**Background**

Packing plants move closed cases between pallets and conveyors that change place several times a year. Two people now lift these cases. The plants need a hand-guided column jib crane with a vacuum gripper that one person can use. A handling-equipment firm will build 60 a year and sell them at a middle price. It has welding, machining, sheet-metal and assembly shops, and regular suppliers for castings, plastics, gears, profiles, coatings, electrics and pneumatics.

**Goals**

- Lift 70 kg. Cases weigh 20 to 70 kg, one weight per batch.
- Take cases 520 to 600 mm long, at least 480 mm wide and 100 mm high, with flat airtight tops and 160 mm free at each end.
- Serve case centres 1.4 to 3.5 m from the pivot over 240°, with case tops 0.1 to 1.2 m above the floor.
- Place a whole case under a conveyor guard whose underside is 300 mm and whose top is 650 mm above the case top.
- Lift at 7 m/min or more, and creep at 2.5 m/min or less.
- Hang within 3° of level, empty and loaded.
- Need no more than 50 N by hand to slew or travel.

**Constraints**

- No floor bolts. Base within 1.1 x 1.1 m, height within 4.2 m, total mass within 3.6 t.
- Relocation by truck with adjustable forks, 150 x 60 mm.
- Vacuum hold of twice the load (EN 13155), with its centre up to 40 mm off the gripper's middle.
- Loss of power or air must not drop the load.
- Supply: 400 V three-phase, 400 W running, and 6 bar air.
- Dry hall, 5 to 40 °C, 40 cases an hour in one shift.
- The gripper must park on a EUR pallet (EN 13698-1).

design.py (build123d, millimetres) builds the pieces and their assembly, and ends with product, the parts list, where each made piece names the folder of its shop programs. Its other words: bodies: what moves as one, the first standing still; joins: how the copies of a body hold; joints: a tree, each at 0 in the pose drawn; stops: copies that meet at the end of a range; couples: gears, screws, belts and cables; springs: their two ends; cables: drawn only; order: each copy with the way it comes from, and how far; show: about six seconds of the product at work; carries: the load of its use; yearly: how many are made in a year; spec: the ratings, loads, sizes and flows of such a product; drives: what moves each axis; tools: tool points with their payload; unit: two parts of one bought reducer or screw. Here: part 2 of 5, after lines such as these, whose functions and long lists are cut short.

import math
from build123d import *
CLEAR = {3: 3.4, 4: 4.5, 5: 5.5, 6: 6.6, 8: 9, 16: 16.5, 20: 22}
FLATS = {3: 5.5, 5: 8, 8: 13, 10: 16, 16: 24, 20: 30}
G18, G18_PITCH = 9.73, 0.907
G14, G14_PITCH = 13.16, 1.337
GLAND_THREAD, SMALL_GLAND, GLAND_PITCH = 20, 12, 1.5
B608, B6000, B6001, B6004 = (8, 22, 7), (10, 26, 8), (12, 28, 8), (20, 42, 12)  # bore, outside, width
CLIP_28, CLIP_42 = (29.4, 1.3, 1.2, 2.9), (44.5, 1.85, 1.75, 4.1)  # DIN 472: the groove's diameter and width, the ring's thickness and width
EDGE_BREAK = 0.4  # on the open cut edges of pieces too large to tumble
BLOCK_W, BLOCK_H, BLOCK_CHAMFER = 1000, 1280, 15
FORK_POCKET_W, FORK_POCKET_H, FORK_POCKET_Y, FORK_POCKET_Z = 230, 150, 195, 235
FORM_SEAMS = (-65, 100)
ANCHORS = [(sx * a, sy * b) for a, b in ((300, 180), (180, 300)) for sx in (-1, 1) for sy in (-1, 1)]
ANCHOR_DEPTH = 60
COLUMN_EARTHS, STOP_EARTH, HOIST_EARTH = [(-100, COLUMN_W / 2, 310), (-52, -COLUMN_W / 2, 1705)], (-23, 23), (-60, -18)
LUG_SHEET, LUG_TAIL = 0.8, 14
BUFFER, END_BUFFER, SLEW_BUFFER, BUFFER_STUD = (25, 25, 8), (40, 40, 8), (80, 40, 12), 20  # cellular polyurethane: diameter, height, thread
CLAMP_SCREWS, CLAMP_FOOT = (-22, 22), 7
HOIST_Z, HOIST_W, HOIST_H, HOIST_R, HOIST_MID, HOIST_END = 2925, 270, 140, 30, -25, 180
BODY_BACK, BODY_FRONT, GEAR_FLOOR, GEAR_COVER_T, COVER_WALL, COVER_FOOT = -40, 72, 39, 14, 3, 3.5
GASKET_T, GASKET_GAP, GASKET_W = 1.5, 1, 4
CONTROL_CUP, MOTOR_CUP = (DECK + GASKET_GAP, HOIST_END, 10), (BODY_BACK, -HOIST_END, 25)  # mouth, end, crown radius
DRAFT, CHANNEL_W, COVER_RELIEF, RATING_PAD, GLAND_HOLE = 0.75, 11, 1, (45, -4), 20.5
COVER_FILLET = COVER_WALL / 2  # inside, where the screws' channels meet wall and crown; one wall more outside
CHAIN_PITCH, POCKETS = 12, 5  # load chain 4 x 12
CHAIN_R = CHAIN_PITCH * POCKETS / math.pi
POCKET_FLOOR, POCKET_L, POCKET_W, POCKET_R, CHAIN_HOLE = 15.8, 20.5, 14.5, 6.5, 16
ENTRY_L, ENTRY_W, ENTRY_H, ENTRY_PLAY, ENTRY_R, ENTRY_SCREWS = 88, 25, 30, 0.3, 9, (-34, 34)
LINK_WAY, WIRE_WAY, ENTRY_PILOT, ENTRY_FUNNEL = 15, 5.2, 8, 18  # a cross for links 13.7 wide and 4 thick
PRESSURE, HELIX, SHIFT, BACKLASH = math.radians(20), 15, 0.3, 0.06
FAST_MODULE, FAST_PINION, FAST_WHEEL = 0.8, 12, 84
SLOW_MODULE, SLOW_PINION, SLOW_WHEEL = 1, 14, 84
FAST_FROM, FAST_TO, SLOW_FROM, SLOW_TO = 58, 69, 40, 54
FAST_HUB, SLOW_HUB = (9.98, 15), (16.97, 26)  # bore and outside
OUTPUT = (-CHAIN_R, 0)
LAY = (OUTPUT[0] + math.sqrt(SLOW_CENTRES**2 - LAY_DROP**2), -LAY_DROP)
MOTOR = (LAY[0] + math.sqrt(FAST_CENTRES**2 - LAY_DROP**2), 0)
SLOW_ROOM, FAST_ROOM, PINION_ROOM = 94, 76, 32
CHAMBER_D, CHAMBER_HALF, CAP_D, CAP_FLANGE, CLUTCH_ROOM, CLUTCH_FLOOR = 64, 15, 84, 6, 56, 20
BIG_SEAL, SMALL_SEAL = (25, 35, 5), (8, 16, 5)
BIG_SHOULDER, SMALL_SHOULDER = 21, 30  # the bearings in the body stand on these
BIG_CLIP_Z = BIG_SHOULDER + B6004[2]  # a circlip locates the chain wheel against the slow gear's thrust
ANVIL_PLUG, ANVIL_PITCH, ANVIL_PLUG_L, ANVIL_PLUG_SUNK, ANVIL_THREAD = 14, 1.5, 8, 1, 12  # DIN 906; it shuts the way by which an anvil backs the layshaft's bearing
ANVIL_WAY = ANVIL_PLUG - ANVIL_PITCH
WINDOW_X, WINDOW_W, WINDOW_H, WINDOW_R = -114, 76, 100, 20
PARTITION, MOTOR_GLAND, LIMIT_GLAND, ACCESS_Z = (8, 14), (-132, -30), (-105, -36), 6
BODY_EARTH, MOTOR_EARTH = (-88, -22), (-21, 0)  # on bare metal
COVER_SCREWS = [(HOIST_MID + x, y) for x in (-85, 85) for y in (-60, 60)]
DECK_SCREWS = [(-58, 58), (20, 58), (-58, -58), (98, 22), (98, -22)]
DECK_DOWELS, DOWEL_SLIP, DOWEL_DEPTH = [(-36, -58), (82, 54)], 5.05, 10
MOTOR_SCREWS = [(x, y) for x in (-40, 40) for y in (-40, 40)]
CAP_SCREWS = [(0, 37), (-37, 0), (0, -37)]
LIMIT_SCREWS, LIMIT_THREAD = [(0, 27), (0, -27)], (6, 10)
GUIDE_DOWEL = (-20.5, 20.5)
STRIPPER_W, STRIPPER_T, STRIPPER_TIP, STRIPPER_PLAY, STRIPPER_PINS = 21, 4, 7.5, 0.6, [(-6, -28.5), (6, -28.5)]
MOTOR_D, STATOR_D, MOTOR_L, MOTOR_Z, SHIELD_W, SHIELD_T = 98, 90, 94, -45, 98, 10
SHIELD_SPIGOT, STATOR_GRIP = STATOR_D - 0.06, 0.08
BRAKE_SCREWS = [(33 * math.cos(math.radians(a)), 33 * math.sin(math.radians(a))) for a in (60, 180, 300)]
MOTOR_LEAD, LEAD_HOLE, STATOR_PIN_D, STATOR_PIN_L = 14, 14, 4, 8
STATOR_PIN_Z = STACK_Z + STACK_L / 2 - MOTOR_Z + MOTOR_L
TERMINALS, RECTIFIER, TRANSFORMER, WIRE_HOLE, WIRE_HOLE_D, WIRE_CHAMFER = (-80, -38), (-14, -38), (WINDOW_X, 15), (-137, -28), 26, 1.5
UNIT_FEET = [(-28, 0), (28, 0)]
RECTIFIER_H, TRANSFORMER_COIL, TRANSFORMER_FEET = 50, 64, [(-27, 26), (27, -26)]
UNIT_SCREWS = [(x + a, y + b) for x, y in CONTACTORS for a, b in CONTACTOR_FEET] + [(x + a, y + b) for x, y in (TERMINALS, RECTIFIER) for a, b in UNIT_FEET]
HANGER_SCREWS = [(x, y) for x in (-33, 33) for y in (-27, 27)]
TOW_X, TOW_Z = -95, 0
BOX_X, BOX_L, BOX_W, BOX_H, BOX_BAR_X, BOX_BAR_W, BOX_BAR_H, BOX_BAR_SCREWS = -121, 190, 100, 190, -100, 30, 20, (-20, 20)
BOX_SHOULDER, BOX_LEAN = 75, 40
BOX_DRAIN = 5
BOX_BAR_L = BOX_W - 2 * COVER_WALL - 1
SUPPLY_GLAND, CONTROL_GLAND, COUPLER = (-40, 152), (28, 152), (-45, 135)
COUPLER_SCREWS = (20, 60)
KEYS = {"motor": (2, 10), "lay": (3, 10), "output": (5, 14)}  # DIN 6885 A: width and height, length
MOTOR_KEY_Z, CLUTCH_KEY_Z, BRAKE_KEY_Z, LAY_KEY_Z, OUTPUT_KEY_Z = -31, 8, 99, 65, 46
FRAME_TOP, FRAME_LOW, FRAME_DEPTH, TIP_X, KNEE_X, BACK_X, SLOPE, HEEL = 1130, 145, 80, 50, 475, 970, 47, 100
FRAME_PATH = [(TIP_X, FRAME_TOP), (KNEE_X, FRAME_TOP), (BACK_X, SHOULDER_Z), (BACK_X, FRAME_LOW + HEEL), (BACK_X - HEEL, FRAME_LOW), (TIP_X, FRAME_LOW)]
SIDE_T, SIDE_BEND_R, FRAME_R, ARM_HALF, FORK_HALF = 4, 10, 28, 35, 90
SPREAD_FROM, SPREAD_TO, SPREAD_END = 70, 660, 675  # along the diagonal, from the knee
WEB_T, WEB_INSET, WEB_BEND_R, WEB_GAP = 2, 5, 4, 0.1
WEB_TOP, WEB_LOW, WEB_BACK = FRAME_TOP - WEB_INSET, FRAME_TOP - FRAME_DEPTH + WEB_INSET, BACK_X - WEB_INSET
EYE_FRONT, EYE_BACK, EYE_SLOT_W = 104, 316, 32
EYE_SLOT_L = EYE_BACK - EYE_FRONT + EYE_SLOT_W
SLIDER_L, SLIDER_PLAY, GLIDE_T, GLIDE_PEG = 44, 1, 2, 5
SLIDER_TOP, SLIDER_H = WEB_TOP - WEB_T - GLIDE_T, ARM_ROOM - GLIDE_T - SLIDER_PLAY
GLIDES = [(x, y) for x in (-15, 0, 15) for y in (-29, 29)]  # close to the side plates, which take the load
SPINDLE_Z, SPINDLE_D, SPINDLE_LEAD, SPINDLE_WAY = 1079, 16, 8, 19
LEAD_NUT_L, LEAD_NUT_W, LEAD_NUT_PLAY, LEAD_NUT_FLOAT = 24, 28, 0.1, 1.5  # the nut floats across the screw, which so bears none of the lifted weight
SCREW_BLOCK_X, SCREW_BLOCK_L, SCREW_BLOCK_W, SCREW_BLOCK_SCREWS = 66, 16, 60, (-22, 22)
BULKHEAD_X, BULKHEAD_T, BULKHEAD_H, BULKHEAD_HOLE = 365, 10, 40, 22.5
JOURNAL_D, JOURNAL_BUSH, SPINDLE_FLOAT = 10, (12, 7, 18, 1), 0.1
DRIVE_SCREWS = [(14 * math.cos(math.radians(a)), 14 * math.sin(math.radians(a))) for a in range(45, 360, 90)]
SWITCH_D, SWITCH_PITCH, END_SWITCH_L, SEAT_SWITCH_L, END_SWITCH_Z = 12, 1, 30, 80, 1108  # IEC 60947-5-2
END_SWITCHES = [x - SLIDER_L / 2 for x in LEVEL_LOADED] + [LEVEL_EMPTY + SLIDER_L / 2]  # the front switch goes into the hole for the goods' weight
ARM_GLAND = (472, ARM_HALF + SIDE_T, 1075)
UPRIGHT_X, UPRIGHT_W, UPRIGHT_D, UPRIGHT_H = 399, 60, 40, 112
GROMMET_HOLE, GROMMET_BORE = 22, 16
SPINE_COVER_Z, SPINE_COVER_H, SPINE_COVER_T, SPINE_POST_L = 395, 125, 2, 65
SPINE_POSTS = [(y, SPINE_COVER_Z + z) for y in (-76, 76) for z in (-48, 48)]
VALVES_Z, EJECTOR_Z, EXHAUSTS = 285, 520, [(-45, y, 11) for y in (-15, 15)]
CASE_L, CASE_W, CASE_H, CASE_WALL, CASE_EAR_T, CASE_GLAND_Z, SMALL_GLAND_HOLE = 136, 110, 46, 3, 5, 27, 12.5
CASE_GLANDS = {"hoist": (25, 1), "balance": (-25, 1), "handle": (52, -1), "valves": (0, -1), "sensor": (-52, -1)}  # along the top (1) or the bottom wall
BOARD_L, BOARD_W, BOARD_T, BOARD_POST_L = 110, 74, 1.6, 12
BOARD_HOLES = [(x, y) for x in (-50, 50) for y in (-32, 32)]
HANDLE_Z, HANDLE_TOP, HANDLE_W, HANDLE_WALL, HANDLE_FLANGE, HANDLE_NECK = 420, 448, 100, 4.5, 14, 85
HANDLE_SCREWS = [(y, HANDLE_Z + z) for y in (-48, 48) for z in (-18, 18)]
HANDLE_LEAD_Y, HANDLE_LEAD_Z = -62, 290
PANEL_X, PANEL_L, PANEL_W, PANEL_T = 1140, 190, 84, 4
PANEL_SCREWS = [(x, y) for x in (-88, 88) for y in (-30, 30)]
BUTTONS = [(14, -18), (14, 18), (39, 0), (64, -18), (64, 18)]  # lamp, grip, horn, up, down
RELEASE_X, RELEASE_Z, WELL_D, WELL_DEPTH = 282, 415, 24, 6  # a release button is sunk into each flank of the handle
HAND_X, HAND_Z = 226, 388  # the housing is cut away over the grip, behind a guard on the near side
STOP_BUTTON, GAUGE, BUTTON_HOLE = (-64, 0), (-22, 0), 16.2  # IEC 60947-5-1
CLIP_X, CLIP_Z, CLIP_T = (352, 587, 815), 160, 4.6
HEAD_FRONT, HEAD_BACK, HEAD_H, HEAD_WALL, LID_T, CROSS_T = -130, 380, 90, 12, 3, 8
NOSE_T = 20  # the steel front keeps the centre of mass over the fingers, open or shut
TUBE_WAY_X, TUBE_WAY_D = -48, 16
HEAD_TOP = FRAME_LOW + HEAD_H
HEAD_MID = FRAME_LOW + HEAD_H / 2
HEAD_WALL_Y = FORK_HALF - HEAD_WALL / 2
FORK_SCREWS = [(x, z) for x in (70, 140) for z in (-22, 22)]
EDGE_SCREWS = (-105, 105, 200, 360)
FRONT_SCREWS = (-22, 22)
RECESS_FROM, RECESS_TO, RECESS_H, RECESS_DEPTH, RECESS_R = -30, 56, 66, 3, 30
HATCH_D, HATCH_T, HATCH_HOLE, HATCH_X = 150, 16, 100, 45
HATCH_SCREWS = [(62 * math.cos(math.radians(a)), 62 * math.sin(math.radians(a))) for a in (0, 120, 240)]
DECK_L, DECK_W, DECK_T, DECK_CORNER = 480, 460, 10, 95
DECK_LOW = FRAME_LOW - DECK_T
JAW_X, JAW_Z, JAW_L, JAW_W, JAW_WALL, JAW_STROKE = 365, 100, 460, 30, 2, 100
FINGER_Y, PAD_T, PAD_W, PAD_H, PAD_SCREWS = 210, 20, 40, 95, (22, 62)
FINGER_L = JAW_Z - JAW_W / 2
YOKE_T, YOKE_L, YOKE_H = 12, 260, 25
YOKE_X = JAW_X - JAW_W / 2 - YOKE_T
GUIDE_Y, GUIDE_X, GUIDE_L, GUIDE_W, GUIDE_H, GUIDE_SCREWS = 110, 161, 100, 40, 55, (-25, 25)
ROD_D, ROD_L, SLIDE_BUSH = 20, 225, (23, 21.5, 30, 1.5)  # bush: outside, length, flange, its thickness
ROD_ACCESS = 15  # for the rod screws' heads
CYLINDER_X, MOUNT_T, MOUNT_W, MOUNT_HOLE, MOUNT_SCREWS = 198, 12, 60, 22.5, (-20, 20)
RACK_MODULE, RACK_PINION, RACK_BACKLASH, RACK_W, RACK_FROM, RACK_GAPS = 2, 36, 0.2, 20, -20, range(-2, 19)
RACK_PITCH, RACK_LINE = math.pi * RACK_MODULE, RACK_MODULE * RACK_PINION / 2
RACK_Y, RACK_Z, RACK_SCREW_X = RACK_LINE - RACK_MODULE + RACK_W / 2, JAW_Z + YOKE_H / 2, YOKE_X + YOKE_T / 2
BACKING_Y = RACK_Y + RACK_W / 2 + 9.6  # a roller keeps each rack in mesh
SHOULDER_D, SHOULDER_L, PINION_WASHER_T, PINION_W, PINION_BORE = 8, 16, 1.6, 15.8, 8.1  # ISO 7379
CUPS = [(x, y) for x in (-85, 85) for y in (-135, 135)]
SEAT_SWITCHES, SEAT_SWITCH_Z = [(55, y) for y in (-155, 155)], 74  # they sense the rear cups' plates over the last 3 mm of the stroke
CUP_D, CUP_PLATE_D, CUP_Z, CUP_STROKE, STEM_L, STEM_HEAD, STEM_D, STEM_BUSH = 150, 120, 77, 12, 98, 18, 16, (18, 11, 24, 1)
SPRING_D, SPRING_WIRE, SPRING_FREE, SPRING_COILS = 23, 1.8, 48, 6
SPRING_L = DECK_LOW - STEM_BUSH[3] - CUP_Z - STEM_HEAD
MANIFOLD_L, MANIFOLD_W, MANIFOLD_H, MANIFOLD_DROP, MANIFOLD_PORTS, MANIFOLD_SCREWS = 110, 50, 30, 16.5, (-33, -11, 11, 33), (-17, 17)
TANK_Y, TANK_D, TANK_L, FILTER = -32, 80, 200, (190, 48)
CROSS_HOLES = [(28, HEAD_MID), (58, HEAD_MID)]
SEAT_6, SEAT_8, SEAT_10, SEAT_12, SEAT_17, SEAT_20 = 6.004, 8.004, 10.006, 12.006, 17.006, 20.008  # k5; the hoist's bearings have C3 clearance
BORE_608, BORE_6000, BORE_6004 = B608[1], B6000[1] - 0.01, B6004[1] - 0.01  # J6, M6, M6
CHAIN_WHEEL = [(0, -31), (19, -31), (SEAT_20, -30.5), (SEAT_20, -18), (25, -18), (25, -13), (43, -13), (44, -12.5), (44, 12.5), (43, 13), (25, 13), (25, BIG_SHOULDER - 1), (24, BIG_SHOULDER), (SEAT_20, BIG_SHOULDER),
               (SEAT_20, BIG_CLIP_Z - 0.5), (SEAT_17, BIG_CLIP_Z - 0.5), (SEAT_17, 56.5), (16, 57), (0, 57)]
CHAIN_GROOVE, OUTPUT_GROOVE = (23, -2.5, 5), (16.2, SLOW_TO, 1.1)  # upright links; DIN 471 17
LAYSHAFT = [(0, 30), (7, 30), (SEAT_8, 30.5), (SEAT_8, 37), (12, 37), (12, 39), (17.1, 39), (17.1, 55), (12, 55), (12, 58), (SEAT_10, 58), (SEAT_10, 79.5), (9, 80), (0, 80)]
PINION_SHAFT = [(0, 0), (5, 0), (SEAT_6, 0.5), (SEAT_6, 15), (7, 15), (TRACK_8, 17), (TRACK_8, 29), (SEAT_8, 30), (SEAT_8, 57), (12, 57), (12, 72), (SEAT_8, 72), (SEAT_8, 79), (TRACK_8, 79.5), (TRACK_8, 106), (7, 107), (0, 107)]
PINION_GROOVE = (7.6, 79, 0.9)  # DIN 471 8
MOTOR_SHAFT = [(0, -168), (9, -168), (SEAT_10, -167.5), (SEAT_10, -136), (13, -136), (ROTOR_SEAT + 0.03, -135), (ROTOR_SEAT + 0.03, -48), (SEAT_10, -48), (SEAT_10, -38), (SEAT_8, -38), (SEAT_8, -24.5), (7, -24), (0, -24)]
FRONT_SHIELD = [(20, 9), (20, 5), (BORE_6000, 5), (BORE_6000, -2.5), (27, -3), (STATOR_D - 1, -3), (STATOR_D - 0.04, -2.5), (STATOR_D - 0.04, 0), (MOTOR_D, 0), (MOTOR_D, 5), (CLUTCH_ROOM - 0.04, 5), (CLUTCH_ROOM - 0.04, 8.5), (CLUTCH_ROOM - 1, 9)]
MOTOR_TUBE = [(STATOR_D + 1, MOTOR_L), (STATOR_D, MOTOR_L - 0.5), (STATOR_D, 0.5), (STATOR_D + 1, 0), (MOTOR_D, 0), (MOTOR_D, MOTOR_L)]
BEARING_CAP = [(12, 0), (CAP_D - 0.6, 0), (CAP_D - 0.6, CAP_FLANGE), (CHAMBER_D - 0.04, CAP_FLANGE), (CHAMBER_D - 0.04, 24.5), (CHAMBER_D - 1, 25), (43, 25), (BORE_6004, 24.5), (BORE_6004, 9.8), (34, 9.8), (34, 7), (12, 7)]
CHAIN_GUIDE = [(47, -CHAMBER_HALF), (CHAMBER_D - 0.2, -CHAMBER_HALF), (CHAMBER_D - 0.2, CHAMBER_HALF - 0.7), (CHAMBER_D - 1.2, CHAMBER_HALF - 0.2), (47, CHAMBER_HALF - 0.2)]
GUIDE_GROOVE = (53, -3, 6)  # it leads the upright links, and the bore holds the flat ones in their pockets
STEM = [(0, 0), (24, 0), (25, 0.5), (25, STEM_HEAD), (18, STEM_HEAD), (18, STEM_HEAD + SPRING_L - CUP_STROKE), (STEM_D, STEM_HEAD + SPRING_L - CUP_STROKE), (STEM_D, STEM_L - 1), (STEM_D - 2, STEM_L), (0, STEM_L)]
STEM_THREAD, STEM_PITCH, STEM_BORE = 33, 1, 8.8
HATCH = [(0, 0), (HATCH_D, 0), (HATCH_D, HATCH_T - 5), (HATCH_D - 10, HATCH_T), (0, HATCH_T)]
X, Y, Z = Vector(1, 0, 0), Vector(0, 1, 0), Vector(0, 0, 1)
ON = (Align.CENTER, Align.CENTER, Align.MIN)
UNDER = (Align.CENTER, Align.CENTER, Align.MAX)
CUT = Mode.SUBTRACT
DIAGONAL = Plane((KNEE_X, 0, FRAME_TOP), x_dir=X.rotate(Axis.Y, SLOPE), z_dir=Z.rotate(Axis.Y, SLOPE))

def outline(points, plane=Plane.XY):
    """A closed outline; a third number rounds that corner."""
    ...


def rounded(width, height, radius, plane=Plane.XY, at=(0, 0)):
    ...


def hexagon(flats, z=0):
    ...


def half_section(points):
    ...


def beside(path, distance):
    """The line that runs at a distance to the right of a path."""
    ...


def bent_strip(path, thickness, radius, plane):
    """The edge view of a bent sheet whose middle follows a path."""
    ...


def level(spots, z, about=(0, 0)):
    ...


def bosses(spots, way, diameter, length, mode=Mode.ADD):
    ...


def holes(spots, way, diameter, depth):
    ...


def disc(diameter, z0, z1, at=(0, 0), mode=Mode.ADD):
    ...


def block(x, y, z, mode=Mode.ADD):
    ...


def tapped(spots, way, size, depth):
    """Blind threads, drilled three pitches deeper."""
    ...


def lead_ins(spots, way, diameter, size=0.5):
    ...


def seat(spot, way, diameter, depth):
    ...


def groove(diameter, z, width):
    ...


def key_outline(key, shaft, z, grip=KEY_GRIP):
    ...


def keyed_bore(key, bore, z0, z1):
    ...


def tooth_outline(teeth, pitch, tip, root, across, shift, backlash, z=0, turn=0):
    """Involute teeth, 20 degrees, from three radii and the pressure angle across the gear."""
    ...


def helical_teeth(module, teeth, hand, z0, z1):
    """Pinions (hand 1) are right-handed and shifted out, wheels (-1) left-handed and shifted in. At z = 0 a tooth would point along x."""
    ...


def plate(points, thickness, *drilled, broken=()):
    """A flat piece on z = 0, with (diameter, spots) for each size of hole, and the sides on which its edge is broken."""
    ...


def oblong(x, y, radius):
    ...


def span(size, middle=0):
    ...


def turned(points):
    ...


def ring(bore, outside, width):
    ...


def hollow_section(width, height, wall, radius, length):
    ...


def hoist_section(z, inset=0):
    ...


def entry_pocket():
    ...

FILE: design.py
def make_hoist_body():
    top = HOIST_H / 2
    with BuildPart() as body:
        extrude(hoist_section(BODY_BACK), BODY_FRONT - BODY_BACK)
        for z, way in zip(PARTITION, (-Z, Z)):  # the wall between these pockets keeps the fan's air from transformer and switchgear
            extrude(rounded(WINDOW_W, WINDOW_H, WINDOW_R, Plane.XY.offset(z), (WINDOW_X, 0)), HOIST_END, dir=way, mode=CUT)
        for spot, size in ((MOTOR_GLAND, GLAND_THREAD), (LIMIT_GLAND, SMALL_GLAND), (BODY_EARTH, 5)):
            disc(size, *PARTITION, spot, CUT)
        for axis, room in ((OUTPUT, SLOW_ROOM), (LAY, FAST_ROOM), (MOTOR, PINION_ROOM)):
            disc(room, GEAR_FLOOR, BODY_FRONT, axis, CUT)
        for axis, bore, shoulder in ((OUTPUT, BORE_6004, BIG_SHOULDER), (LAY, BORE_608, SMALL_SHOULDER), (MOTOR, BORE_608, SMALL_SHOULDER)):
            seat((*axis, GEAR_FLOOR), -Z, bore, GEAR_FLOOR - shoulder)
        holes([(*OUTPUT, BIG_CLIP_Z)], Z, *CLIP_42[:2])
        disc(SMALL_SEAL[1], SMALL_SHOULDER - 2, GEAR_FLOOR, LAY, CUT)
        disc(ANVIL_WAY, BODY_BACK, GEAR_FLOOR, LAY, CUT)
        holes([(*LAY, BODY_BACK)], Z, ANVIL_PLUG, ANVIL_THREAD)
        seat((*MOTOR, CLUTCH_FLOOR), Z, SMALL_SEAL[1], GEAR_FLOOR - CLUTCH_FLOOR)
        disc(BIG_SEAL[1], CHAMBER_HALF, GEAR_FLOOR, OUTPUT, CUT)
        disc(CAP_D, BODY_BACK, BODY_BACK + CAP_FLANGE, OUTPUT, CUT)
        seat((*OUTPUT, BODY_BACK + CAP_FLANGE), Z, CHAMBER_D, CHAMBER_HALF - BODY_BACK - CAP_FLANGE)
        seat((*MOTOR, BODY_BACK), Z, CLUTCH_ROOM, CLUTCH_FLOOR - BODY_BACK)
        holes([(x, -top, 0) for x in (0, -2 * CHAIN_R)], Y, CHAIN_HOLE, top - 12)
        extrude(entry_pocket(), ENTRY_H, dir=Y, mode=CUT)
        tapped([(x - CHAIN_R, ENTRY_H - top, 0) for x in ENTRY_SCREWS], Y, 5, 12)
        holes([(MOTOR[0], 0, ACCESS_Z)], X, GLAND_THREAD, top)  # to the clutch's set screw and setting nut
        tapped(level(COVER_SCREWS + DECK_SCREWS, BODY_FRONT), -Z, 5, 15)
        holes(level(DECK_DOWELS, BODY_FRONT), -Z, 5, DOWEL_DEPTH)
        tapped(level(COVER_SCREWS, BODY_BACK) + level(MOTOR_SCREWS, BODY_BACK, MOTOR), Z, 5, 15)
        tapped(level(CAP_SCREWS, BODY_BACK + CAP_FLANGE, OUTPUT), Z, 5, 12)
        tapped([(x, top, z) for x, z in HANGER_SCREWS], -Y, 6, 14)
        tapped([(TOW_X, top, TOW_Z + z) for z in CLAMP_SCREWS], -Y, 5, 12)
        tapped([(BOX_BAR_X, -top, z) for z in BOX_BAR_SCREWS], Y, 6, 12)
    return body.part


def make_gear_cover():
    with BuildPart() as cover:
        extrude(hoist_section(0), GEAR_COVER_T)
        seat((*LAY, 0), Z, BORE_6000, B6000[2] + 0.2)
        holes([(*LAY, 0)], Z, 18, B6000[2] + 1.5)
        seat((*MOTOR, 0), Z, BORE_608, B608[2])
        holes([(*MOTOR, 0)], Z, SMALL_SEAL[1], GEAR_COVER_T)
        holes([(*WIRE_HOLE, 0)], Z, WIRE_HOLE_D, GEAR_COVER_T)
        lead_ins([(*WIRE_HOLE, 0)], Z, WIRE_HOLE_D, WIRE_CHAMFER)
        lead_ins([(*WIRE_HOLE, GEAR_COVER_T)], -Z, WIRE_HOLE_D, WIRE_CHAMFER)
        holes(level(COVER_SCREWS + DECK_SCREWS, 0), Z, CLEAR[5], GEAR_COVER_T)
        holes(level(DECK_DOWELS, 0), Z, DOWEL_SLIP, GEAR_COVER_T)
        tapped(level(UNIT_SCREWS, GEAR_COVER_T), -Z, 4, 8.5)
        tapped(level(BRAKE_SCREWS, GEAR_COVER_T, MOTOR), -Z, 4, 9.5)
        tapped([(*HOIST_EARTH, GEAR_COVER_T)], -Z, 5, 7)
        tapped(level(TRANSFORMER_FEET, 0, TRANSFORMER), Z, 4, 8.5)
    return cover.part


def make_chain_wheel():
    with BuildPart() as wheel:
        revolve(half_section(CHAIN_WHEEL), Axis.Z)
        groove(*CHAIN_GROOVE)
        groove(*OUTPUT_GROOVE)
        for k in range(POCKETS):
            extrude(rounded(POCKET_L, POCKET_W, POCKET_R, Plane.YZ.rotated((0, 0, 360 / POCKETS * k)).offset(POCKET_FLOOR)), 10, mode=CUT)
        extrude(key_outline("output", 17, OUTPUT_KEY_Z), 5, mode=CUT)
        tapped([(0, 0, CHAIN_WHEEL[0][1])], Z, *LIMIT_THREAD)
    return wheel.part


def make_layshaft():
    with BuildPart() as shaft:
        revolve(half_section([p for p in LAYSHAFT if p[0] <= 12]), Axis.Z)
        add(helical_teeth(SLOW_MODULE, SLOW_PINION, 1, SLOW_FROM - 1, SLOW_TO + 1))
        extrude(key_outline("lay", 10, LAY_KEY_Z), 5, mode=CUT)
    return shaft.part


def make_pinion_shaft():
    with BuildPart() as shaft:
        revolve(half_section([p for p in PINION_SHAFT if p[0] <= SEAT_8]), Axis.Z)
        groove(*PINION_GROOVE)
        for diameter, z in ((6, CLUTCH_KEY_Z), (8, BRAKE_KEY_Z)):
            extrude(key_outline("motor", diameter, z), 5, mode=CUT)
        add(helical_teeth(FAST_MODULE, FAST_PINION, 1, FAST_FROM - 1, BODY_FRONT))
    return shaft.part


def make_slow_gear():
    with BuildPart() as gear:
        add(helical_teeth(SLOW_MODULE, SLOW_WHEEL, -1, SLOW_FROM, SLOW_TO))
        disc(SLOW_HUB[1], BIG_CLIP_Z, SLOW_FROM)
        keyed_bore("output", SLOW_HUB[0], BIG_CLIP_Z, SLOW_TO)
    return gear.part


def make_fast_gear():
    with BuildPart() as gear:
        add(helical_teeth(FAST_MODULE, FAST_WHEEL, -1, FAST_FROM, FAST_TO))
        disc(FAST_HUB[1], FAST_TO, BODY_FRONT)
        keyed_bore("lay", FAST_HUB[0], FAST_FROM, BODY_FRONT)
    return gear.part


def chain_way(side):
    return rounded(20 + POCKET_W, POCKET_W, 7, Plane.XZ, (side * (CHAIN_R + 10), 0))


def stripper_slot():
    return rounded(2 * CHAIN_R, STRIPPER_T + 0.3, 2, Plane.XZ)


def make_chain_stripper():  # it reaches into the wheel's groove and lifts the slack chain out
    with BuildPart() as stripper:
        block(span(STRIPPER_W), (-CHAMBER_D / 2, -STRIPPER_TIP), (0, STRIPPER_T))
        disc(CHAMBER_D - STRIPPER_PLAY, 0, STRIPPER_T, mode=Mode.INTERSECT)
        disc(CHAIN_GROOVE[0] + 2 * STRIPPER_PLAY, 0, STRIPPER_T, mode=CUT)
        holes(level(STRIPPER_PINS, 0), Z, 2.5, STRIPPER_T)
    return stripper.part


def make_chain_guide():
    with BuildPart() as guide:
        revolve(half_section(CHAIN_GUIDE), Axis.Z)
        holes([(0, 0, GUIDE_GROOVE[1])], Z, GUIDE_GROOVE[0], GUIDE_GROOVE[2])
        for side in (-1, 1):
            extrude(chain_way(side), CHAMBER_D, dir=-Y, mode=CUT)
        extrude(stripper_slot(), CHAMBER_D, dir=-Y, mode=CUT)
        holes(level(STRIPPER_PINS, -CHAMBER_HALF), Z, 2.5, 2 * CHAMBER_HALF)
        holes([(*GUIDE_DOWEL, -CHAMBER_HALF)], Z, 2.5, 7)
    return guide.part


def make_chain_entry():  # it turns the links of both strands to the wheel and takes the wear of a slanted pull
    mouths = [(x, 0, ENTRY_H) for x in (-CHAIN_R, CHAIN_R)]
    with BuildPart() as entry:
        Box(ENTRY_L, ENTRY_W, ENTRY_H, align=ON)
        holes(mouths, -Z, ENTRY_PILOT, ENTRY_H)
        lead_ins(mouths, -Z, ENTRY_PILOT, (ENTRY_FUNNEL - ENTRY_PILOT) / 2)
        with Locations(*mouths):
            Box(LINK_WAY, WIRE_WAY, ENTRY_H, align=UNDER, mode=CUT)
            Box(WIRE_WAY, LINK_WAY, ENTRY_H, align=UNDER, mode=CUT)
        holes([(x, 0, 0) for x in ENTRY_SCREWS], Z, CLEAR[5], ENTRY_H)
    return entry.part


def make_bearing_cap():
    with BuildPart() as cap:
        revolve(half_section(BEARING_CAP), Axis.Z)
        holes(level(CAP_SCREWS, 0), Z, CLEAR[5], CAP_FLANGE)
        tapped(level(LIMIT_SCREWS, 0), Z, 4, 8.5)
        holes([(*GUIDE_DOWEL, -CHAMBER_HALF - BODY_BACK)], -Z, 2.5, 6)
    return cap.part


def make_motor_shaft():
    with BuildPart() as shaft:
        revolve(half_section(MOTOR_SHAFT), Axis.Z)
        extrude(key_outline("motor", 8, MOTOR_KEY_Z), 5, mode=CUT)
    return shaft.part


def make_front_shield():
    return turned(FRONT_SHIELD)


def make_motor_tube():
    with BuildPart() as tube:
        revolve(half_section(MOTOR_TUBE), Axis.Z)
        holes([(0, 0, MOTOR_LEAD)], -X, LEAD_HOLE, MOTOR_D)
        holes([(0, 0, STATOR_PIN_Z)], -X, STATOR_PIN_D, MOTOR_D)  # the pin holds the stator when heat eases its fit
    return tube.part


def make_rear_shield():
    with BuildPart() as shield:
        extrude(rounded(SHIELD_W, SHIELD_W, 10), -SHIELD_T)
        disc(SHIELD_SPIGOT, 0, 3)
        seat((0, 0, 3), -Z, BORE_6000, B6000[2] + 0.2)
        holes([(0, 0, 3)], -Z, 20, SHIELD_T + 3)
        holes(level(MOTOR_SCREWS, 0), -Z, CLEAR[5], SHIELD_T)
        tapped([(*MOTOR_EARTH, 3)], -Z, 5, 7)
    return shield.part


def cover_form(start, end, crown, inset):
    """A drafted cup's outside or inside: the body's outline, a rounded crown and four channels with rounded rims for the screws."""
    way, depth, channel = Z if end > start else -Z, abs(end - start), CHANNEL_W + 2 * inset
    with BuildPart() as form:
        extrude(hoist_section(start, inset), depth - inset, dir=way, taper=DRAFT)
        fillet(form.faces().sort_by(Axis((0, 0, 0), way))[-1].edges(), crown - inset)
        for x, y in COVER_SCREWS:
            extrude(rounded(channel, channel + 30, channel / 2 - 0.5, Plane.XY.offset(start), (x, y + math.copysign(15, y))), depth, dir=way, taper=-DRAFT, mode=CUT)
        rims = [form.edges().sort_by_distance((x + channel / 2, math.copysign(HOIST_H / 2, y), (start + end) / 2))[0] for x, y in COVER_SCREWS]
        fillet(rims, COVER_FILLET + COVER_WALL - inset)
        if not inset:
            extrude(hoist_section(start), COVER_FOOT, dir=way, taper=DRAFT)
    return form.part


def cover_shell(cup):
    add(cover_form(*cup, 0))
    add(cover_form(*cup, COVER_WALL), mode=CUT)
    holes(level(COVER_SCREWS, cup[0] - COVER_FOOT), Z, CLEAR[5], 2 * COVER_FOOT)


def cover_wall(way, across, z):
    """The control cover's drafted outside, on its top, underside or end."""
    foot = Vector(HOIST_MID + HOIST_W / 2, across, z) if way.X else Vector(across, way.Y * HOIST_H / 2, z)
    slope = math.tan(math.radians(DRAFT))
    return Plane(foot - way * ((z - CONTROL_CUP[0]) * slope), x_dir=way * slope - Z, z_dir=way + Z * slope)


GLAND_WALLS = [cover_wall(Y, *SUPPLY_GLAND), cover_wall(-Y, *CONTROL_GLAND)]
COUPLER_WALLS = [cover_wall(X, COUPLER[0] + y, COUPLER[1]) for y in COUPLER_SCREWS]


def control_moulding():
    with BuildPart() as cover:
        cover_shell(CONTROL_CUP)
        for k in range(7):
            extrude(rounded(4, 96, 1.5, Plane.XY.offset(HOIST_END), (-130 + 19 * k, 0)), COVER_RELIEF)
        extrude(rounded(70, 56, 6, Plane.XY.offset(HOIST_END), RATING_PAD), COVER_RELIEF)
    return cover.part


def make_control_cover():
    with BuildPart() as cover:
        add(control_moulding())
        for walls, diameter in ((GLAND_WALLS, GLAND_HOLE), (COUPLER_WALLS, CLEAR[5])):
            for wall in walls:
                holes([wall.offset(1).origin], -wall.z_dir, diameter, COVER_WALL + 2)
    return cover.part


def make_cover_gasket():
    with BuildPart() as gasket:
        extrude(hoist_section(0), GASKET_T)
        extrude(hoist_section(0, GASKET_W), GASKET_T, mode=CUT)
        for spot in COVER_SCREWS:
            extrude(rounded(CHANNEL_W + 2 * GASKET_W, 18, 2, at=spot), GASKET_T)
        holes(level(COVER_SCREWS, 0), Z, CLEAR[5], GASKET_T)
    return gasket.part


def make_motor_cover():
    with BuildPart() as cover:
        cover_shell(MOTOR_CUP)
        for k in range(-3, 4):
            for x in span(140, HOIST_MID):  # air in at the fan and out beside it
                extrude(rounded(64, 6, 2.5, Plane.XY.offset(-HOIST_END), (x, 11 * k)), COVER_WALL, mode=CUT)
    return cover.part


def box_form(inset, collar=0):
    left, right, lean = inset - BOX_L / 2, BOX_L / 2 - inset, math.radians(BOX_LEAN)
    shoulder = -BOX_SHOULDER - inset * math.tan(lean / 2)
    mouth = [(right, collar), (left + (collar - shoulder) * math.tan(lean), collar)]
    with BuildPart() as form:
        extrude(outline([*mouth, (left, shoulder, 50 - inset), (left, inset - BOX_H, 30 - inset), (right, inset - BOX_H, 30 - inset)], Plane.XZ), BOX_W / 2 - inset, both=True)
        fillet([e for e in form.edges() if abs(e.center().Y) > BOX_W / 4 and e.center().Z < collar - 1], 16 - inset)
    return form.part


def make_chain_box():
    with BuildPart() as box:
        add(box_form(0))
        add(box_form(COVER_WALL), mode=CUT)
        holes([(BOX_BAR_X - BOX_X, -BOX_W / 2, -BOX_BAR_H / 2)], Y, CLEAR[6], BOX_W)
        holes([(0, 0, -BOX_H)], Z, BOX_DRAIN, COVER_WALL)
    return box.part


def make_box_bar():
    with BuildPart() as bar:
        Box(BOX_BAR_W, BOX_BAR_L, BOX_BAR_H, align=UNDER)
        holes([(0, y, 0) for y in BOX_BAR_SCREWS], -Z, CLEAR[6], BOX_BAR_H)
        for side in (-1, 1):
            tapped([(0, side * BOX_BAR_L / 2, -BOX_BAR_H / 2)], Y * -side, 6, 15)
    return bar.part


# ======================================================================== C-frame
def on_diagonal(along, depth):
    spot = DIAGONAL.from_local_coords((along, 0, -depth))
    return (spot.X, spot.Z)


def frame_outlines():
    """The side plate's outline above and below the end of its spread."""
    outer, inner = ([path[0], *[(*p, FRAME_R) for p in path[1:-1]], path[-1]] for path in (FRAME_PATH, beside(FRAME_PATH, FRAME_DEPTH)))
    split = [on_diagonal(SPREAD_END, 0), on_diagonal(SPREAD_END, FRAME_DEPTH)]
    return [*outer[:2], *split, *inner[1::-1]], [split[0], *outer[2:], *inner[:1:-1], split[1]]


def spread(offset):
    """Half the frame's width along the diagonal."""
    return [(-500, ARM_HALF + offset), (SPREAD_FROM, ARM_HALF + offset), (SPREAD_TO, FORK_HALF + offset), (1200, FORK_HALF + offset)]


SWITCH_MOUTHS = [(x, ARM_HALF + SIDE_T, END_SWITCH_Z) for x in END_SWITCHES]


def frame_side(side):
    upper, lower = frame_outlines()
    with BuildPart() as frame:
        extrude(outline(upper, Plane.XZ), 2 * FORK_HALF, both=True)
        extrude(bent_strip(spread(SIDE_T / 2), SIDE_T, SIDE_BEND_R, DIAGONAL), FRAME_TOP, both=True, mode=Mode.INTERSECT)
        extrude(outline(lower, Plane.XZ.offset(-FORK_HALF)), SIDE_T, dir=Y)
        flanks = [edge for face in frame.faces() if abs(face.normal_at().Y) > 0.5 for edge in face.edges()]
        chamfer([edge for edge in flanks if flanks.count(edge) == 1], EDGE_BREAK)  # all round on both faces, dressed by hand before welding
        holes([(x, FORK_HALF, HEAD_MID + z) for x, z in FORK_SCREWS], Y, CLEAR[8], SIDE_T)
        if side < 0:
            holes([(x, FORK_HALF, CLIP_Z + 16) for x in CLIP_X], Y, 4, SIDE_T)
            mirror(about=Plane.XZ, mode=Mode.REPLACE)
        else:
            holes([(x, ARM_HALF, END_SWITCH_Z) for x in END_SWITCHES], Y, SWITCH_D, SIDE_T)
            lead_ins(SWITCH_MOUTHS, -Y, SWITCH_D, EDGE_BREAK)
            holes([ARM_GLAND], -Y, SMALL_GLAND, SIDE_T)
    return frame.part


def make_near_side():
    return frame_side(-1)


def make_far_side():
    return frame_side(1)


OUTER_WEB = beside(FRAME_PATH, WEB_INSET + WEB_T / 2)[:5]
INNER_WEB = beside(FRAME_PATH, FRAME_DEPTH - WEB_INSET - WEB_T / 2)[:3]
BACK_HOLES = {  # (y, z) in the spine's back, by diameter
    CLEAR[5]: SPINE_POSTS + HANDLE_SCREWS,
    CLEAR[4]: [(y, z) for y, _ in UNIT_FEET for z in (VALVES_Z, EJECTOR_Z)],
    GLAND_HOLE: [(HANDLE_LEAD_Y, HANDLE_LEAD_Z)],
    GROMMET_HOLE: [(0, HANDLE_Z)],
}
SCREW_BLOCK_HOLES = [(x, y) for x in (SCREW_BLOCK_X + SCREW_BLOCK_L / 2, BULKHEAD_X + BULKHEAD_T / 2) for y in SCREW_BLOCK_SCREWS]
EYE_SLOT_X, CONTROL_ENTRY = (EYE_FRONT + EYE_BACK) / 2, (UPRIGHT_X, -20)


def web(piece, path):
    edge = spread(-WEB_GAP)
    extrude(bent_strip(path, WEB_T, WEB_BEND_R, Plane.XZ), 2 * FORK_HALF, both=True)
    extrude(outline(edge + [(u, -y) for u, y in edge[::-1]], DIAGONAL), FRAME_TOP, both=True, mode=Mode.INTERSECT)
    for x, z in (path[0], path[-1]):  # the ends lie open and are filed; the flanks lie in the welds
        chamfer(piece.edges().filter_by(Axis.Y).sort_by_distance((x, 0, z))[:2], EDGE_BREAK)


def make_outer_web():
    with BuildPart() as outer:
        web(outer, OUTER_WEB)
        with BuildSketch(Plane.XY.offset(WEB_TOP)), Locations((EYE_SLOT_X, 0)):
            SlotOverall(EYE_SLOT_L, EYE_SLOT_W)
        extrude(amount=-WEB_T, mode=CUT)
        chamfer(outer.edges(Select.LAST).group_by(Axis.Z)[-1], EDGE_BREAK)
        holes([(UPRIGHT_X, 0, WEB_TOP)], -Z, 30, WEB_T)
        for diameter, spots in BACK_HOLES.items():
            holes([(WEB_BACK, y, z) for y, z in spots], -X, diameter, WEB_T)
    return outer.part


def make_inner_web():
    with BuildPart() as inner:
        web(inner, INNER_WEB)
        holes(level(SCREW_BLOCK_HOLES, WEB_LOW), Z, CLEAR[5], WEB_T)
        holes([(*CONTROL_ENTRY, WEB_LOW)], Z, GLAND_HOLE, WEB_T)
    return inner.part


def make_bulkhead():  # the motor finds the line of the lead screw before its own screws are tightened
    axis = SPINDLE_Z - WEB_LOW - WEB_T
    with BuildPart() as bulkhead:
        Box(BULKHEAD_T, SCREW_BLOCK_W, BULKHEAD_H, align=ON)
        holes([(-BULKHEAD_T / 2, 0, axis)], X, BULKHEAD_HOLE, BULKHEAD_T)
        holes([(-BULKHEAD_T / 2, y, axis + z) for y, z in DRIVE_SCREWS], X, CLEAR[3], BULKHEAD_T)
        tapped([(0, y, 0) for y in SCREW_BLOCK_SCREWS], Z, 5, 12)
    return bulkhead.part


def make_cross_plate():
    return plate(oblong(span(2 * FORK_HALF), (FRAME_LOW, HEAD_TOP + LID_T), 2), CROSS_T, (CLEAR[8], [(TANK_Y, HEAD_MID)]), (GROMMET_HOLE, CROSS_HOLES))


def make_upright():
    with BuildPart() as upright:
        hollow_section(UPRIGHT_W, UPRIGHT_D, WEB_T, 2 * WEB_T, UPRIGHT_H)
    return upright.part


def make_upright_cap():
    return plate(oblong(span(UPRIGHT_W - 2), span(UPRIGHT_D - 2), 5), WEB_T, (GLAND_HOLE, [(-10, 0)]))

def make_slider():  # it straddles lead screw and nut
    axis = SPINDLE_Z - SLIDER_TOP
    with BuildPart() as slider:
        Box(SLIDER_L, 2 * (ARM_HALF - SLIDER_PLAY), SLIDER_H, align=UNDER)
        block(span(SLIDER_L), span(SPINDLE_WAY), (-SLIDER_H, axis + SPINDLE_WAY / 2), CUT)
        block(span(LEAD_NUT_L + LEAD_NUT_PLAY), span(2 * ARM_HALF), (-SLIDER_H, axis + LEAD_NUT_W / 2 + LEAD_NUT_FLOAT), CUT)
        holes([(0, 0, 0)], -Z, 12, -axis)
        holes(level(GLIDES, 0), -Z, GLIDE_PEG, 8)
    return slider.part


def make_screw_block():
    with BuildPart() as end:
        Box(SCREW_BLOCK_L, SCREW_BLOCK_W, SCREW_BLOCK_W, align=ON)
        for way in (X, -X):
            seat((-way.X * SCREW_BLOCK_L / 2, 0, SPINDLE_Z - WEB_LOW - WEB_T), way, JOURNAL_BUSH[0], SCREW_BLOCK_L)
        tapped([(0, y, 0) for y in SCREW_BLOCK_SCREWS], Z, 5, 12)
    return end.part


COVER_HOLES = [(y, z - SPINE_COVER_Z) for y, z in SPINE_POSTS]
CASE_ENTRIES = {name: Plane((x, side * CASE_W / 2, CASE_GLAND_Z), x_dir=X, z_dir=Y * side) for name, (x, side) in CASE_GLANDS.items()}


def make_spine_cover():
    return plate(oblong(span(2 * FORK_HALF - 4), span(SPINE_COVER_H), 4), SPINE_COVER_T, (CLEAR[5], COVER_HOLES))


def make_board_case():  # the spine cover is its lid
    with BuildPart() as case:
        extrude(rounded(CASE_L, CASE_W, 5), CASE_H)
        for x, y in COVER_HOLES:
            extrude(rounded(24, 14, 4, Plane.XY.offset(CASE_H), (x - math.copysign(4, x), y)), -CASE_EAR_T)
        extrude(rounded(CASE_L - 2 * CASE_WALL, CASE_W - 2 * CASE_WALL, 2, Plane.XY.offset(CASE_WALL)), CASE_H, mode=CUT)
        holes(level(COVER_HOLES, CASE_H), -Z, CLEAR[5], CASE_EAR_T)
        holes(level(BOARD_HOLES, 0), Z, CLEAR[3], CASE_WALL)
        for name, entry in CASE_ENTRIES.items():
            holes([entry.origin], -entry.z_dir, GLAND_HOLE if name == "hoist" else SMALL_GLAND_HOLE, CASE_WALL)
    return case.part


def make_interlock_board():
    return plate([corner[:2] for corner in oblong(span(BOARD_L), span(BOARD_W), 0)], BOARD_T, (3.2, BOARD_HOLES))


HANDLE_SIDE = [(70, HANDLE_TOP, 8), (70, 388, 20), (215, 350, 40), (328, 362, 16), (330, 420, 22), (285, HANDLE_TOP, 30)]
HANDLE_GRIP = [(175, 372), (250, 310, 26), (350, 314, 12), (350, 344, 12), (262, 341, 14), (222, 372)]
GRIP_HOLLOW = [(184, 372), (252, 316, 20), (344, 320, 6), (344, 338, 6), (260, 335, 19), (213, 372)]
BELLY = [Vector(x, -28, z) for x, z, _ in HANDLE_SIDE[1:3]]
HANDLE_ENTRY = Plane(BELLY[0] * 0.4 + BELLY[1] * 0.6, x_dir=Y, z_dir=Y.cross(BELLY[1] - BELLY[0]))


def hand_room(wall=0):
    """Room for a gloved hand round the grip: 44 over it and 28 beside it."""
    extrude(outline([(HAND_X - wall, 330), (HAND_X - wall, HAND_Z + wall, 16 + wall), (345, HAND_Z + wall), (345, 330)], Plane.XZ.offset(HANDLE_W / 2 - HANDLE_WALL + wall)), 2 * HANDLE_W, dir=Y, mode=CUT)


def handle_hollow():
    corners = [p[:2] for p in HANDLE_SIDE]
    room = beside([corners[-1], *corners, corners[0]], -HANDLE_WALL)[1:-1]
    with BuildPart() as hollow:
        extrude(outline([(*p, q[2] - HANDLE_WALL) for p, q in zip(room, HANDLE_SIDE)], Plane.XZ), HANDLE_W / 2 - HANDLE_WALL, both=True)
        split(bisect_by=Plane.YZ.offset(HANDLE_NECK))
        hand_room(HANDLE_WALL)
    return hollow.part


def make_handle():
    panel = PANEL_X - WEB_BACK
    with BuildPart() as handle:
        extrude(outline(HANDLE_SIDE, Plane.XZ), HANDLE_W / 2, both=True)
        fillet([e for e in handle.edges() if abs(e.center().Y) > 1], 7)
        hand_room()
        grip = extrude(outline(HANDLE_GRIP, Plane.XZ), 17, both=True, mode=Mode.PRIVATE).solid()
        add(grip.fillet(9, [e for e in grip.edges() if abs(e.center().Y) > 1 and e.center().Z < 370]))
        extrude(rounded(64, 48, 14, Plane.YZ, (0, HANDLE_Z)), HANDLE_NECK)
        extrude(rounded(116, 56, 10, Plane.YZ, (0, HANDLE_Z)), HANDLE_FLANGE)
        add(handle_hollow(), mode=CUT)
        extrude(outline(GRIP_HOLLOW, Plane.XZ), 17 - HANDLE_WALL, both=True, mode=CUT)
        extrude(rounded(52, 36, 8, Plane.YZ, (0, HANDLE_Z)), HANDLE_NECK, mode=CUT)
        extrude(rounded(PANEL_L - 28, PANEL_W - 16, 6, Plane.XY.offset(HANDLE_TOP), (panel, 0)), -2 * HANDLE_WALL, mode=CUT)
        bosses(level(PANEL_SCREWS, HANDLE_TOP - 1, (panel, 0)), -Z, 10, 11)
        holes(level(PANEL_SCREWS, HANDLE_TOP, (panel, 0)), -Z, 5, 12)
        holes([(0, y, z) for y, z in HANDLE_SCREWS], X, CLEAR[5], HANDLE_FLANGE)
        holes([HANDLE_ENTRY.offset(1).origin], -HANDLE_ENTRY.z_dir, SMALL_GLAND_HOLE, HANDLE_WALL + 2)
        for way in (Y, -Y):
            flank = [(RELEASE_X, -way.Y * HANDLE_W / 2, RELEASE_Z)]
            bosses(flank, way, WELL_D + 6, WELL_DEPTH + PANEL_T)
            holes(flank, way, WELL_D, WELL_DEPTH)
            holes(flank, way, BUTTON_HOLE, WELL_DEPTH + PANEL_T)
    return handle.part


def make_button_panel():
    return plate(oblong(span(PANEL_L), span(PANEL_W), 8), PANEL_T, (CLEAR[4], PANEL_SCREWS), (BUTTON_HOLE, [*BUTTONS, STOP_BUTTON]), (G18, [GAUGE]))


def make_tube_clip():
    with BuildPart() as clip:
        extrude(outline([(-10, 0), (22, 0), (22, CLIP_T), (10, CLIP_T), (10, 10, 3), (-10, 10, 3)], Plane.YZ), 10, both=True)
        extrude(outline([(-7, 0), (7, 0), (7, 7, 2), (-7, 7, 2)], Plane.YZ), 10, both=True, mode=CUT)
        holes([(0, 16, 0)], Z, CLEAR[4], CLIP_T)
    return clip.part


# ======================================================================== head
def make_head_side():
    with BuildPart() as side:
        block((HEAD_FRONT, HEAD_BACK), span(HEAD_H), span(HEAD_WALL))
        extrude(outline(oblong((RECESS_FROM, RECESS_TO), span(RECESS_H), RECESS_R), Plane.XY.offset(HEAD_WALL / 2)), -RECESS_DEPTH, mode=CUT)
        holes(level(FORK_SCREWS, HEAD_WALL / 2), -Z, 8, HEAD_WALL)
        holes([(TUBE_WAY_X, 0, HEAD_WALL / 2)], -Z, TUBE_WAY_D, HEAD_WALL)
        for way in (Z, -Z):
            lead_ins([(TUBE_WAY_X, 0, -way.Z * HEAD_WALL / 2)], way, TUBE_WAY_D, WIRE_CHAMFER)
        for way in (Y, -Y):
            tapped([(x, way.Y * HEAD_H / 2, 0) for x in EDGE_SCREWS], -way, 5, 12)
        tapped([(HEAD_FRONT, y, 0) for y in FRONT_SCREWS], X, 5, 12)
    return side.part


def make_head_front():
    return plate([corner[:2] for corner in oblong(span(2 * FORK_HALF), span(HEAD_H), 0)], NOSE_T, (CLEAR[5], [(s * HEAD_WALL_Y, z) for s in (-1, 1) for z in FRONT_SCREWS]))


LID_SCREWS = [(x, s * HEAD_WALL_Y) for x in EDGE_SCREWS for s in (-1, 1)]
UNDER_SCREWS = [(s * (GUIDE_X + x), y) for s in (-1, 1) for x in GUIDE_SCREWS for y in (-GUIDE_Y, GUIDE_Y)] + [(s * (CYLINDER_X + MOUNT_T / 2), y) for s in (-1, 1) for y in MOUNT_SCREWS]


def make_head_lid():
    return plate(oblong((HEAD_FRONT - NOSE_T, HEAD_BACK - 1), span(2 * FORK_HALF), 3), LID_T, (CLEAR[5], LID_SCREWS), (HATCH_HOLE, [(HATCH_X, 0)]), (CLEAR[5], [(HATCH_X + x, y) for x, y in HATCH_SCREWS]), broken=[Z])


def make_head_cap():
    with BuildPart() as cap:
        revolve(half_section(HATCH), Axis.Z)
        tapped(level(HATCH_SCREWS, 0), Z, 5, 10.5)
    return cap.part


def make_carrier_plate():
    x, y = DECK_L / 2, DECK_W / 2
    half = [(x - DECK_CORNER, -y, 80), (x, DECK_CORNER - y, 30), (x, y - DECK_CORNER, 30), (x - DECK_CORNER, y, 80)]
    return plate(half + [(-a, -b, r) for a, b, r in half], DECK_T, (CLEAR[5], LID_SCREWS[:6]), (CLEAR[6], UNDER_SCREWS), (STEM_BUSH[0], CUPS),
                 (6, [(0, y) for y in (-BACKING_Y, 0, BACKING_Y)]), (SWITCH_D, SEAT_SWITCHES), (5, [(0, y) for y in MANIFOLD_SCREWS]), (4, [(FILTER[0] + a, FILTER[1] + b) for a, b in UNIT_FEET]), broken=[Z, -Z])


def make_guide_block():
    with BuildPart() as guide:
        Box(GUIDE_L, GUIDE_W, GUIDE_H, align=UNDER)
        for way in (X, -X):
            seat((-way.X * GUIDE_L / 2, 0, JAW_Z - DECK_LOW), way, SLIDE_BUSH[0], GUIDE_L)
        tapped([(x, 0, 0) for x in GUIDE_SCREWS], -Z, 6, 13)
    return guide.part


def make_cylinder_mount():
    with BuildPart() as mount:
        Box(MOUNT_T, MOUNT_W, GUIDE_H, align=UNDER)
        holes([(-MOUNT_T / 2, 0, JAW_Z - DECK_LOW)], X, MOUNT_HOLE, MOUNT_T)  # for the M22 x 1.5 nose of an ISO 6432 cylinder
        tapped([(0, y, 0) for y in MOUNT_SCREWS], -Z, 6, 13)
    return mount.part


def make_guide_rod():
    with BuildPart() as guide:
        Cylinder(ROD_D / 2, ROD_L, align=UNDER)
        chamfer(guide.edges().filter_by(GeomType.CIRCLE).sort_by(Axis.Z)[0], 1)
        tapped([(0, 0, 0)], -Z, 8, 18)
    return guide.part


def make_jaw_bar():
    with BuildPart() as bar:
        hollow_section(JAW_W, JAW_W, JAW_WALL, 3, JAW_L)
        holes([(-JAW_W / 2, 0, z) for z in span(2 * GUIDE_Y, JAW_L / 2)], X, ROD_ACCESS, JAW_W)
    return bar.part


def make_jaw_yoke():
    with BuildPart() as yoke:
        block((0, YOKE_T), span(YOKE_L), span(YOKE_H))
        holes([(0, 0, 0)], X, 10, YOKE_T)  # M10 x 1.25, the piston rod
        holes([(0, y, 0) for y in (-GUIDE_Y, GUIDE_Y)], X, CLEAR[8], YOKE_T)  # the rods find their bushes before the screws are tightened
        holes([(YOKE_T / 2, RACK_Y, -YOKE_H / 2)], Z, CLEAR[5], YOKE_H)
    return yoke.part


def make_jaw_rack():
    tip, root = (RACK_PITCH / 4 + k * RACK_MODULE * math.tan(PRESSURE) for k in (1, -1.25))
    gap = outline([(-tip, -RACK_MODULE), (tip, -RACK_MODULE), (root, 1.25 * RACK_MODULE), (-root, 1.25 * RACK_MODULE)])
    with BuildPart() as rack:
        block((RACK_FROM, YOKE_X + YOKE_T - 0.5), span(RACK_W, RACK_Y), (0, RACK_W))
        with BuildSketch(), Locations(*[(k * RACK_PITCH, RACK_LINE) for k in RACK_GAPS]):
            add(gap)
        extrude(amount=RACK_W, mode=CUT)
        tapped([(RACK_SCREW_X, RACK_Y, 0)], Z, 5, 12)
    return rack.part


def make_centring_pinion():
    with BuildPart() as pinion:
        extrude(tooth_outline(RACK_PINION, RACK_LINE, RACK_LINE + RACK_MODULE, RACK_LINE - 1.25 * RACK_MODULE, PRESSURE, 0, RACK_BACKLASH), PINION_W, dir=Z)
        disc(PINION_BORE, 0, PINION_W, mode=CUT)
    return pinion.part


def make_finger():
    with BuildPart() as finger:
        Box(JAW_W, JAW_W, FINGER_L, align=ON)
        holes([(-JAW_W / 2, 0, z) for z in PAD_SCREWS], X, 6, JAW_W)
    return finger.part


def make_finger_pad():
    with BuildPart() as pad:
        block((0, PAD_T), span(PAD_W), (0, PAD_H))
        holes([(0, 0, z) for z in PAD_SCREWS], X, CLEAR[6], PAD_T)
        lead_ins([(PAD_T, 0, z) for z in PAD_SCREWS], -X, CLEAR[6], (14 - CLEAR[6]) / 2)  # ISO 10642 M6
    return pad.part


def make_cup_stem():
    with BuildPart() as stem:
        revolve(half_section(STEM), Axis.Z)
        holes([(0, 0, 0)], Z, STEM_BORE, STEM_L)
        holes([(0, 0, 0)], Z, 11.8, 15)
        holes([(0, 0, 0)], Z, G14, 12)
        holes([(0, 0, STEM_L)], -Z, G18, 9)
    return stem.part


def make_cup_spring():
    return ring(SPRING_D - 2 * SPRING_WIRE, SPRING_D, SPRING_L)


def make_manifold():
    with BuildPart() as manifold:
        Box(MANIFOLD_L, MANIFOLD_W, MANIFOLD_H, align=ON)
        holes([(-MANIFOLD_L / 2, 0, 12)], X, STEM_BORE, MANIFOLD_L)
        holes([(x, 0, MANIFOLD_H) for x in MANIFOLD_PORTS], -Z, STEM_BORE, MANIFOLD_DROP)
        holes([(x, 0, MANIFOLD_H) for x in MANIFOLD_PORTS], -Z, G18, 9)
        for way in (X, -X):
            holes([(-way.X * MANIFOLD_L / 2, 0, 12)], way, G18, 9)
        holes([(0, y, 0) for y in MANIFOLD_SCREWS], Z, CLEAR[5], MANIFOLD_H)
    return manifold.part


# ======================================================================== bought: fasteners and bearings
def shank(size, length):
    revolve(half_section([(0, 0), (0, -length), (size - 1, -length), (size, 0.5 - length), (size, 0)]), Axis.Z)


def socket_screw(size, length):  # ISO 4762
    head, key = {3: (5.5, 2.5), 4: (7, 3), 5: (8.5, 4), 6: (10, 5), 8: (13, 6)}[size]
    with BuildPart() as screw:
        shank(size, length)
        disc(head, 0, size)
        extrude(hexagon(key, size), -0.55 * size, mode=CUT)
    return screw.part


def button_screw(size, length):  # ISO 7380
    head, key = {3: (5.7, 2), 4: (7.6, 2.5), 5: (9.5, 3), 6: (10.5, 4), 8: (14, 5)}[size]
    height = 0.55 * size
    with BuildPart() as screw:
        shank(size, length)
        revolve(half_section([(0, 0), (head, 0), (head, 0.2 * height), (0.65 * head, height, 0.4 * size), (0, height)]), Axis.Z)
        extrude(hexagon(key, height), -0.6 * height, mode=CUT)
    return screw.part


def hexagon_screw(size, length):  # ISO 4017, ISO 4014
    with BuildPart() as screw:
        shank(size, length)
        extrude(hexagon(FLATS[size]), {8: 5.3, 16: 10, 20: 12.5}[size])
    return screw.part


def make_pad_screw():  # ISO 10642 M6 x 30
    with BuildPart() as screw:
        shank(6, 30)
        Cone(3, 6.7, 3.7, align=UNDER)
        extrude(hexagon(4), -2.5, mode=CUT)
    return screw.part


def set_screw(size, length):  # ISO 4026
    with BuildPart() as stud:
        shank(size, length)
        extrude(hexagon(size / 2), -size / 2, mode=CUT)
    return stud.part


def make_pinion_screw():
    with BuildPart() as screw:
        shank(6, 11)
        disc(SHOULDER_D, 0, SHOULDER_L)
        disc(13, SHOULDER_L, SHOULDER_L + 5.5)
        extrude(hexagon(4, SHOULDER_L + 5.5), -3.3, mode=CUT)
    return screw.part


def nut(size, height, flats=None):
    with BuildPart() as piece:
        extrude(hexagon(flats or FLATS[size]), height)
        disc(size, 0, height, mode=CUT)
    return piece.part


def lock_nut(size):  # ISO 7040
    body, height = {5: (4.7, 6.2), 8: (6.8, 9.2), 10: (8.4, 11.4), 16: (14.8, 19.6), 20: (18, 24)}[size]
    with BuildPart() as piece:
        extrude(hexagon(FLATS[size]), body)
        revolve(half_section([(0, body), (0.94 * FLATS[size], body), (1.2 * size, height), (0, height)]), Axis.Z)
        disc(size, 0, height, mode=CUT)
    return piece.part


def cellular_buffer(diameter, height, size):
    return turned([(0, -BUFFER_STUD), (size, -BUFFER_STUD), (size, 0), (diameter, 0), (diameter, height, 2), (0, height)])


def make_earth_lug():  # DIN 46234 5-2.5
    with BuildPart() as lug:
        disc(10, 0, LUG_SHEET)
        block((0, LUG_TAIL), span(4), (0, LUG_SHEET))
        bosses([(LUG_TAIL, 0, 2.4)], -X, 4.2, 5)
        disc(5.3, 0, LUG_SHEET, mode=CUT)
    return lug.part


def make_slot_nut():
    return plate(oblong(span(22), span(16), 2), 6, (8, [(0, 0)]))


def bearing_rings(bore, outside, width):
    split = bore + 0.32 * (outside - bore)
    return ring(bore, split, width), ring(split + 0.6, outside, width)


def circlip(bore, outside, thickness):  # DIN 471
    with BuildPart() as clip:
        disc(outside, 0, thickness)
        disc(bore, 0, thickness, mode=CUT)
        block((0, outside), span(bore / 4), (0, thickness), CUT)
    return clip.part


def bore_circlip(sizes):  # DIN 472
    outside, _, thickness, width = sizes
    return circlip(outside - 2 * width, outside, thickness)


def parallel_key(key, shaft):
    with BuildPart() as piece:
        extrude(key_outline(key, shaft, 0, grip=0), KEYS[key][0])
    return piece.part


def flanged_bush(shaft, outside, length, flange, wall):
    bore = shaft + 0.06
    return turned([(bore, wall), (bore, wall - length), (outside - 0.6, wall - length), (outside, wall - length + 1), (outside, 0), (flange, 0), (flange, wall)])


def make_handle_gland():  # EN 62444 M12 x 1.5
    with BuildPart() as gland:
        revolve(half_section([(0, -12), (12, -12), (12, 15), (9, 19), (0, 19)]), Axis.Z)
        extrude(hexagon(15), 4)
        extrude(hexagon(15, 8), 7)
        disc(7.2, -12, 19, mode=CUT)
    return gland.part


def make_gland(snap_in=False):  # EN 62444 M20
    with BuildPart() as gland:
        if snap_in:
            revolve(half_section([(17, 0), (17, -8), (GLAND_THREAD - 1, -8), (GLAND_HOLE + 1.2, -WEB_T), (GLAND_THREAD + 0.3, -WEB_T), (GLAND_THREAD + 0.3, 0)]), Axis.Z)
        else:
            disc(GLAND_THREAD, -8, 0)
        extrude(hexagon(24), 5)
        disc(20, 5, 10)
        extrude(hexagon(24, 10), 10)
        revolve(half_section([(0, 20), (23, 20), (15, 26), (0, 26)]), Axis.Z)
        disc(10.4, -8, 26, mode=CUT)
    return gland.part


def make_grommet(sheet=WEB_T):
    rim = GROMMET_HOLE + 6
    return turned([(GROMMET_BORE, 2), (GROMMET_BORE, -sheet - 2), (GROMMET_HOLE - 1, -sheet - 2), (GROMMET_HOLE + 2, -sheet), (GROMMET_HOLE, -sheet), (GROMMET_HOLE, 0), (rim, 0), (rim, 2)])


# ======================================================================== bought: crane
def make_ballast_block():
    with BuildPart() as ballast:
        Box(BLOCK_W, BLOCK_W, BLOCK_H, align=ON)
        chamfer(ballast.edges(), BLOCK_CHAMFER)
        for y in (-FORK_POCKET_Y, FORK_POCKET_Y):
            block(span(BLOCK_W), span(FORK_POCKET_W, y), span(FORK_POCKET_H, FORK_POCKET_Z), CUT)
        for x in FORM_SEAMS:
            block(span(4, x), span(4, -BLOCK_W / 2), (0, BLOCK_H), CUT)
        holes(level(ANCHORS, BLOCK_H), -Z, 20, ANCHOR_DEPTH)
    return ballast.part
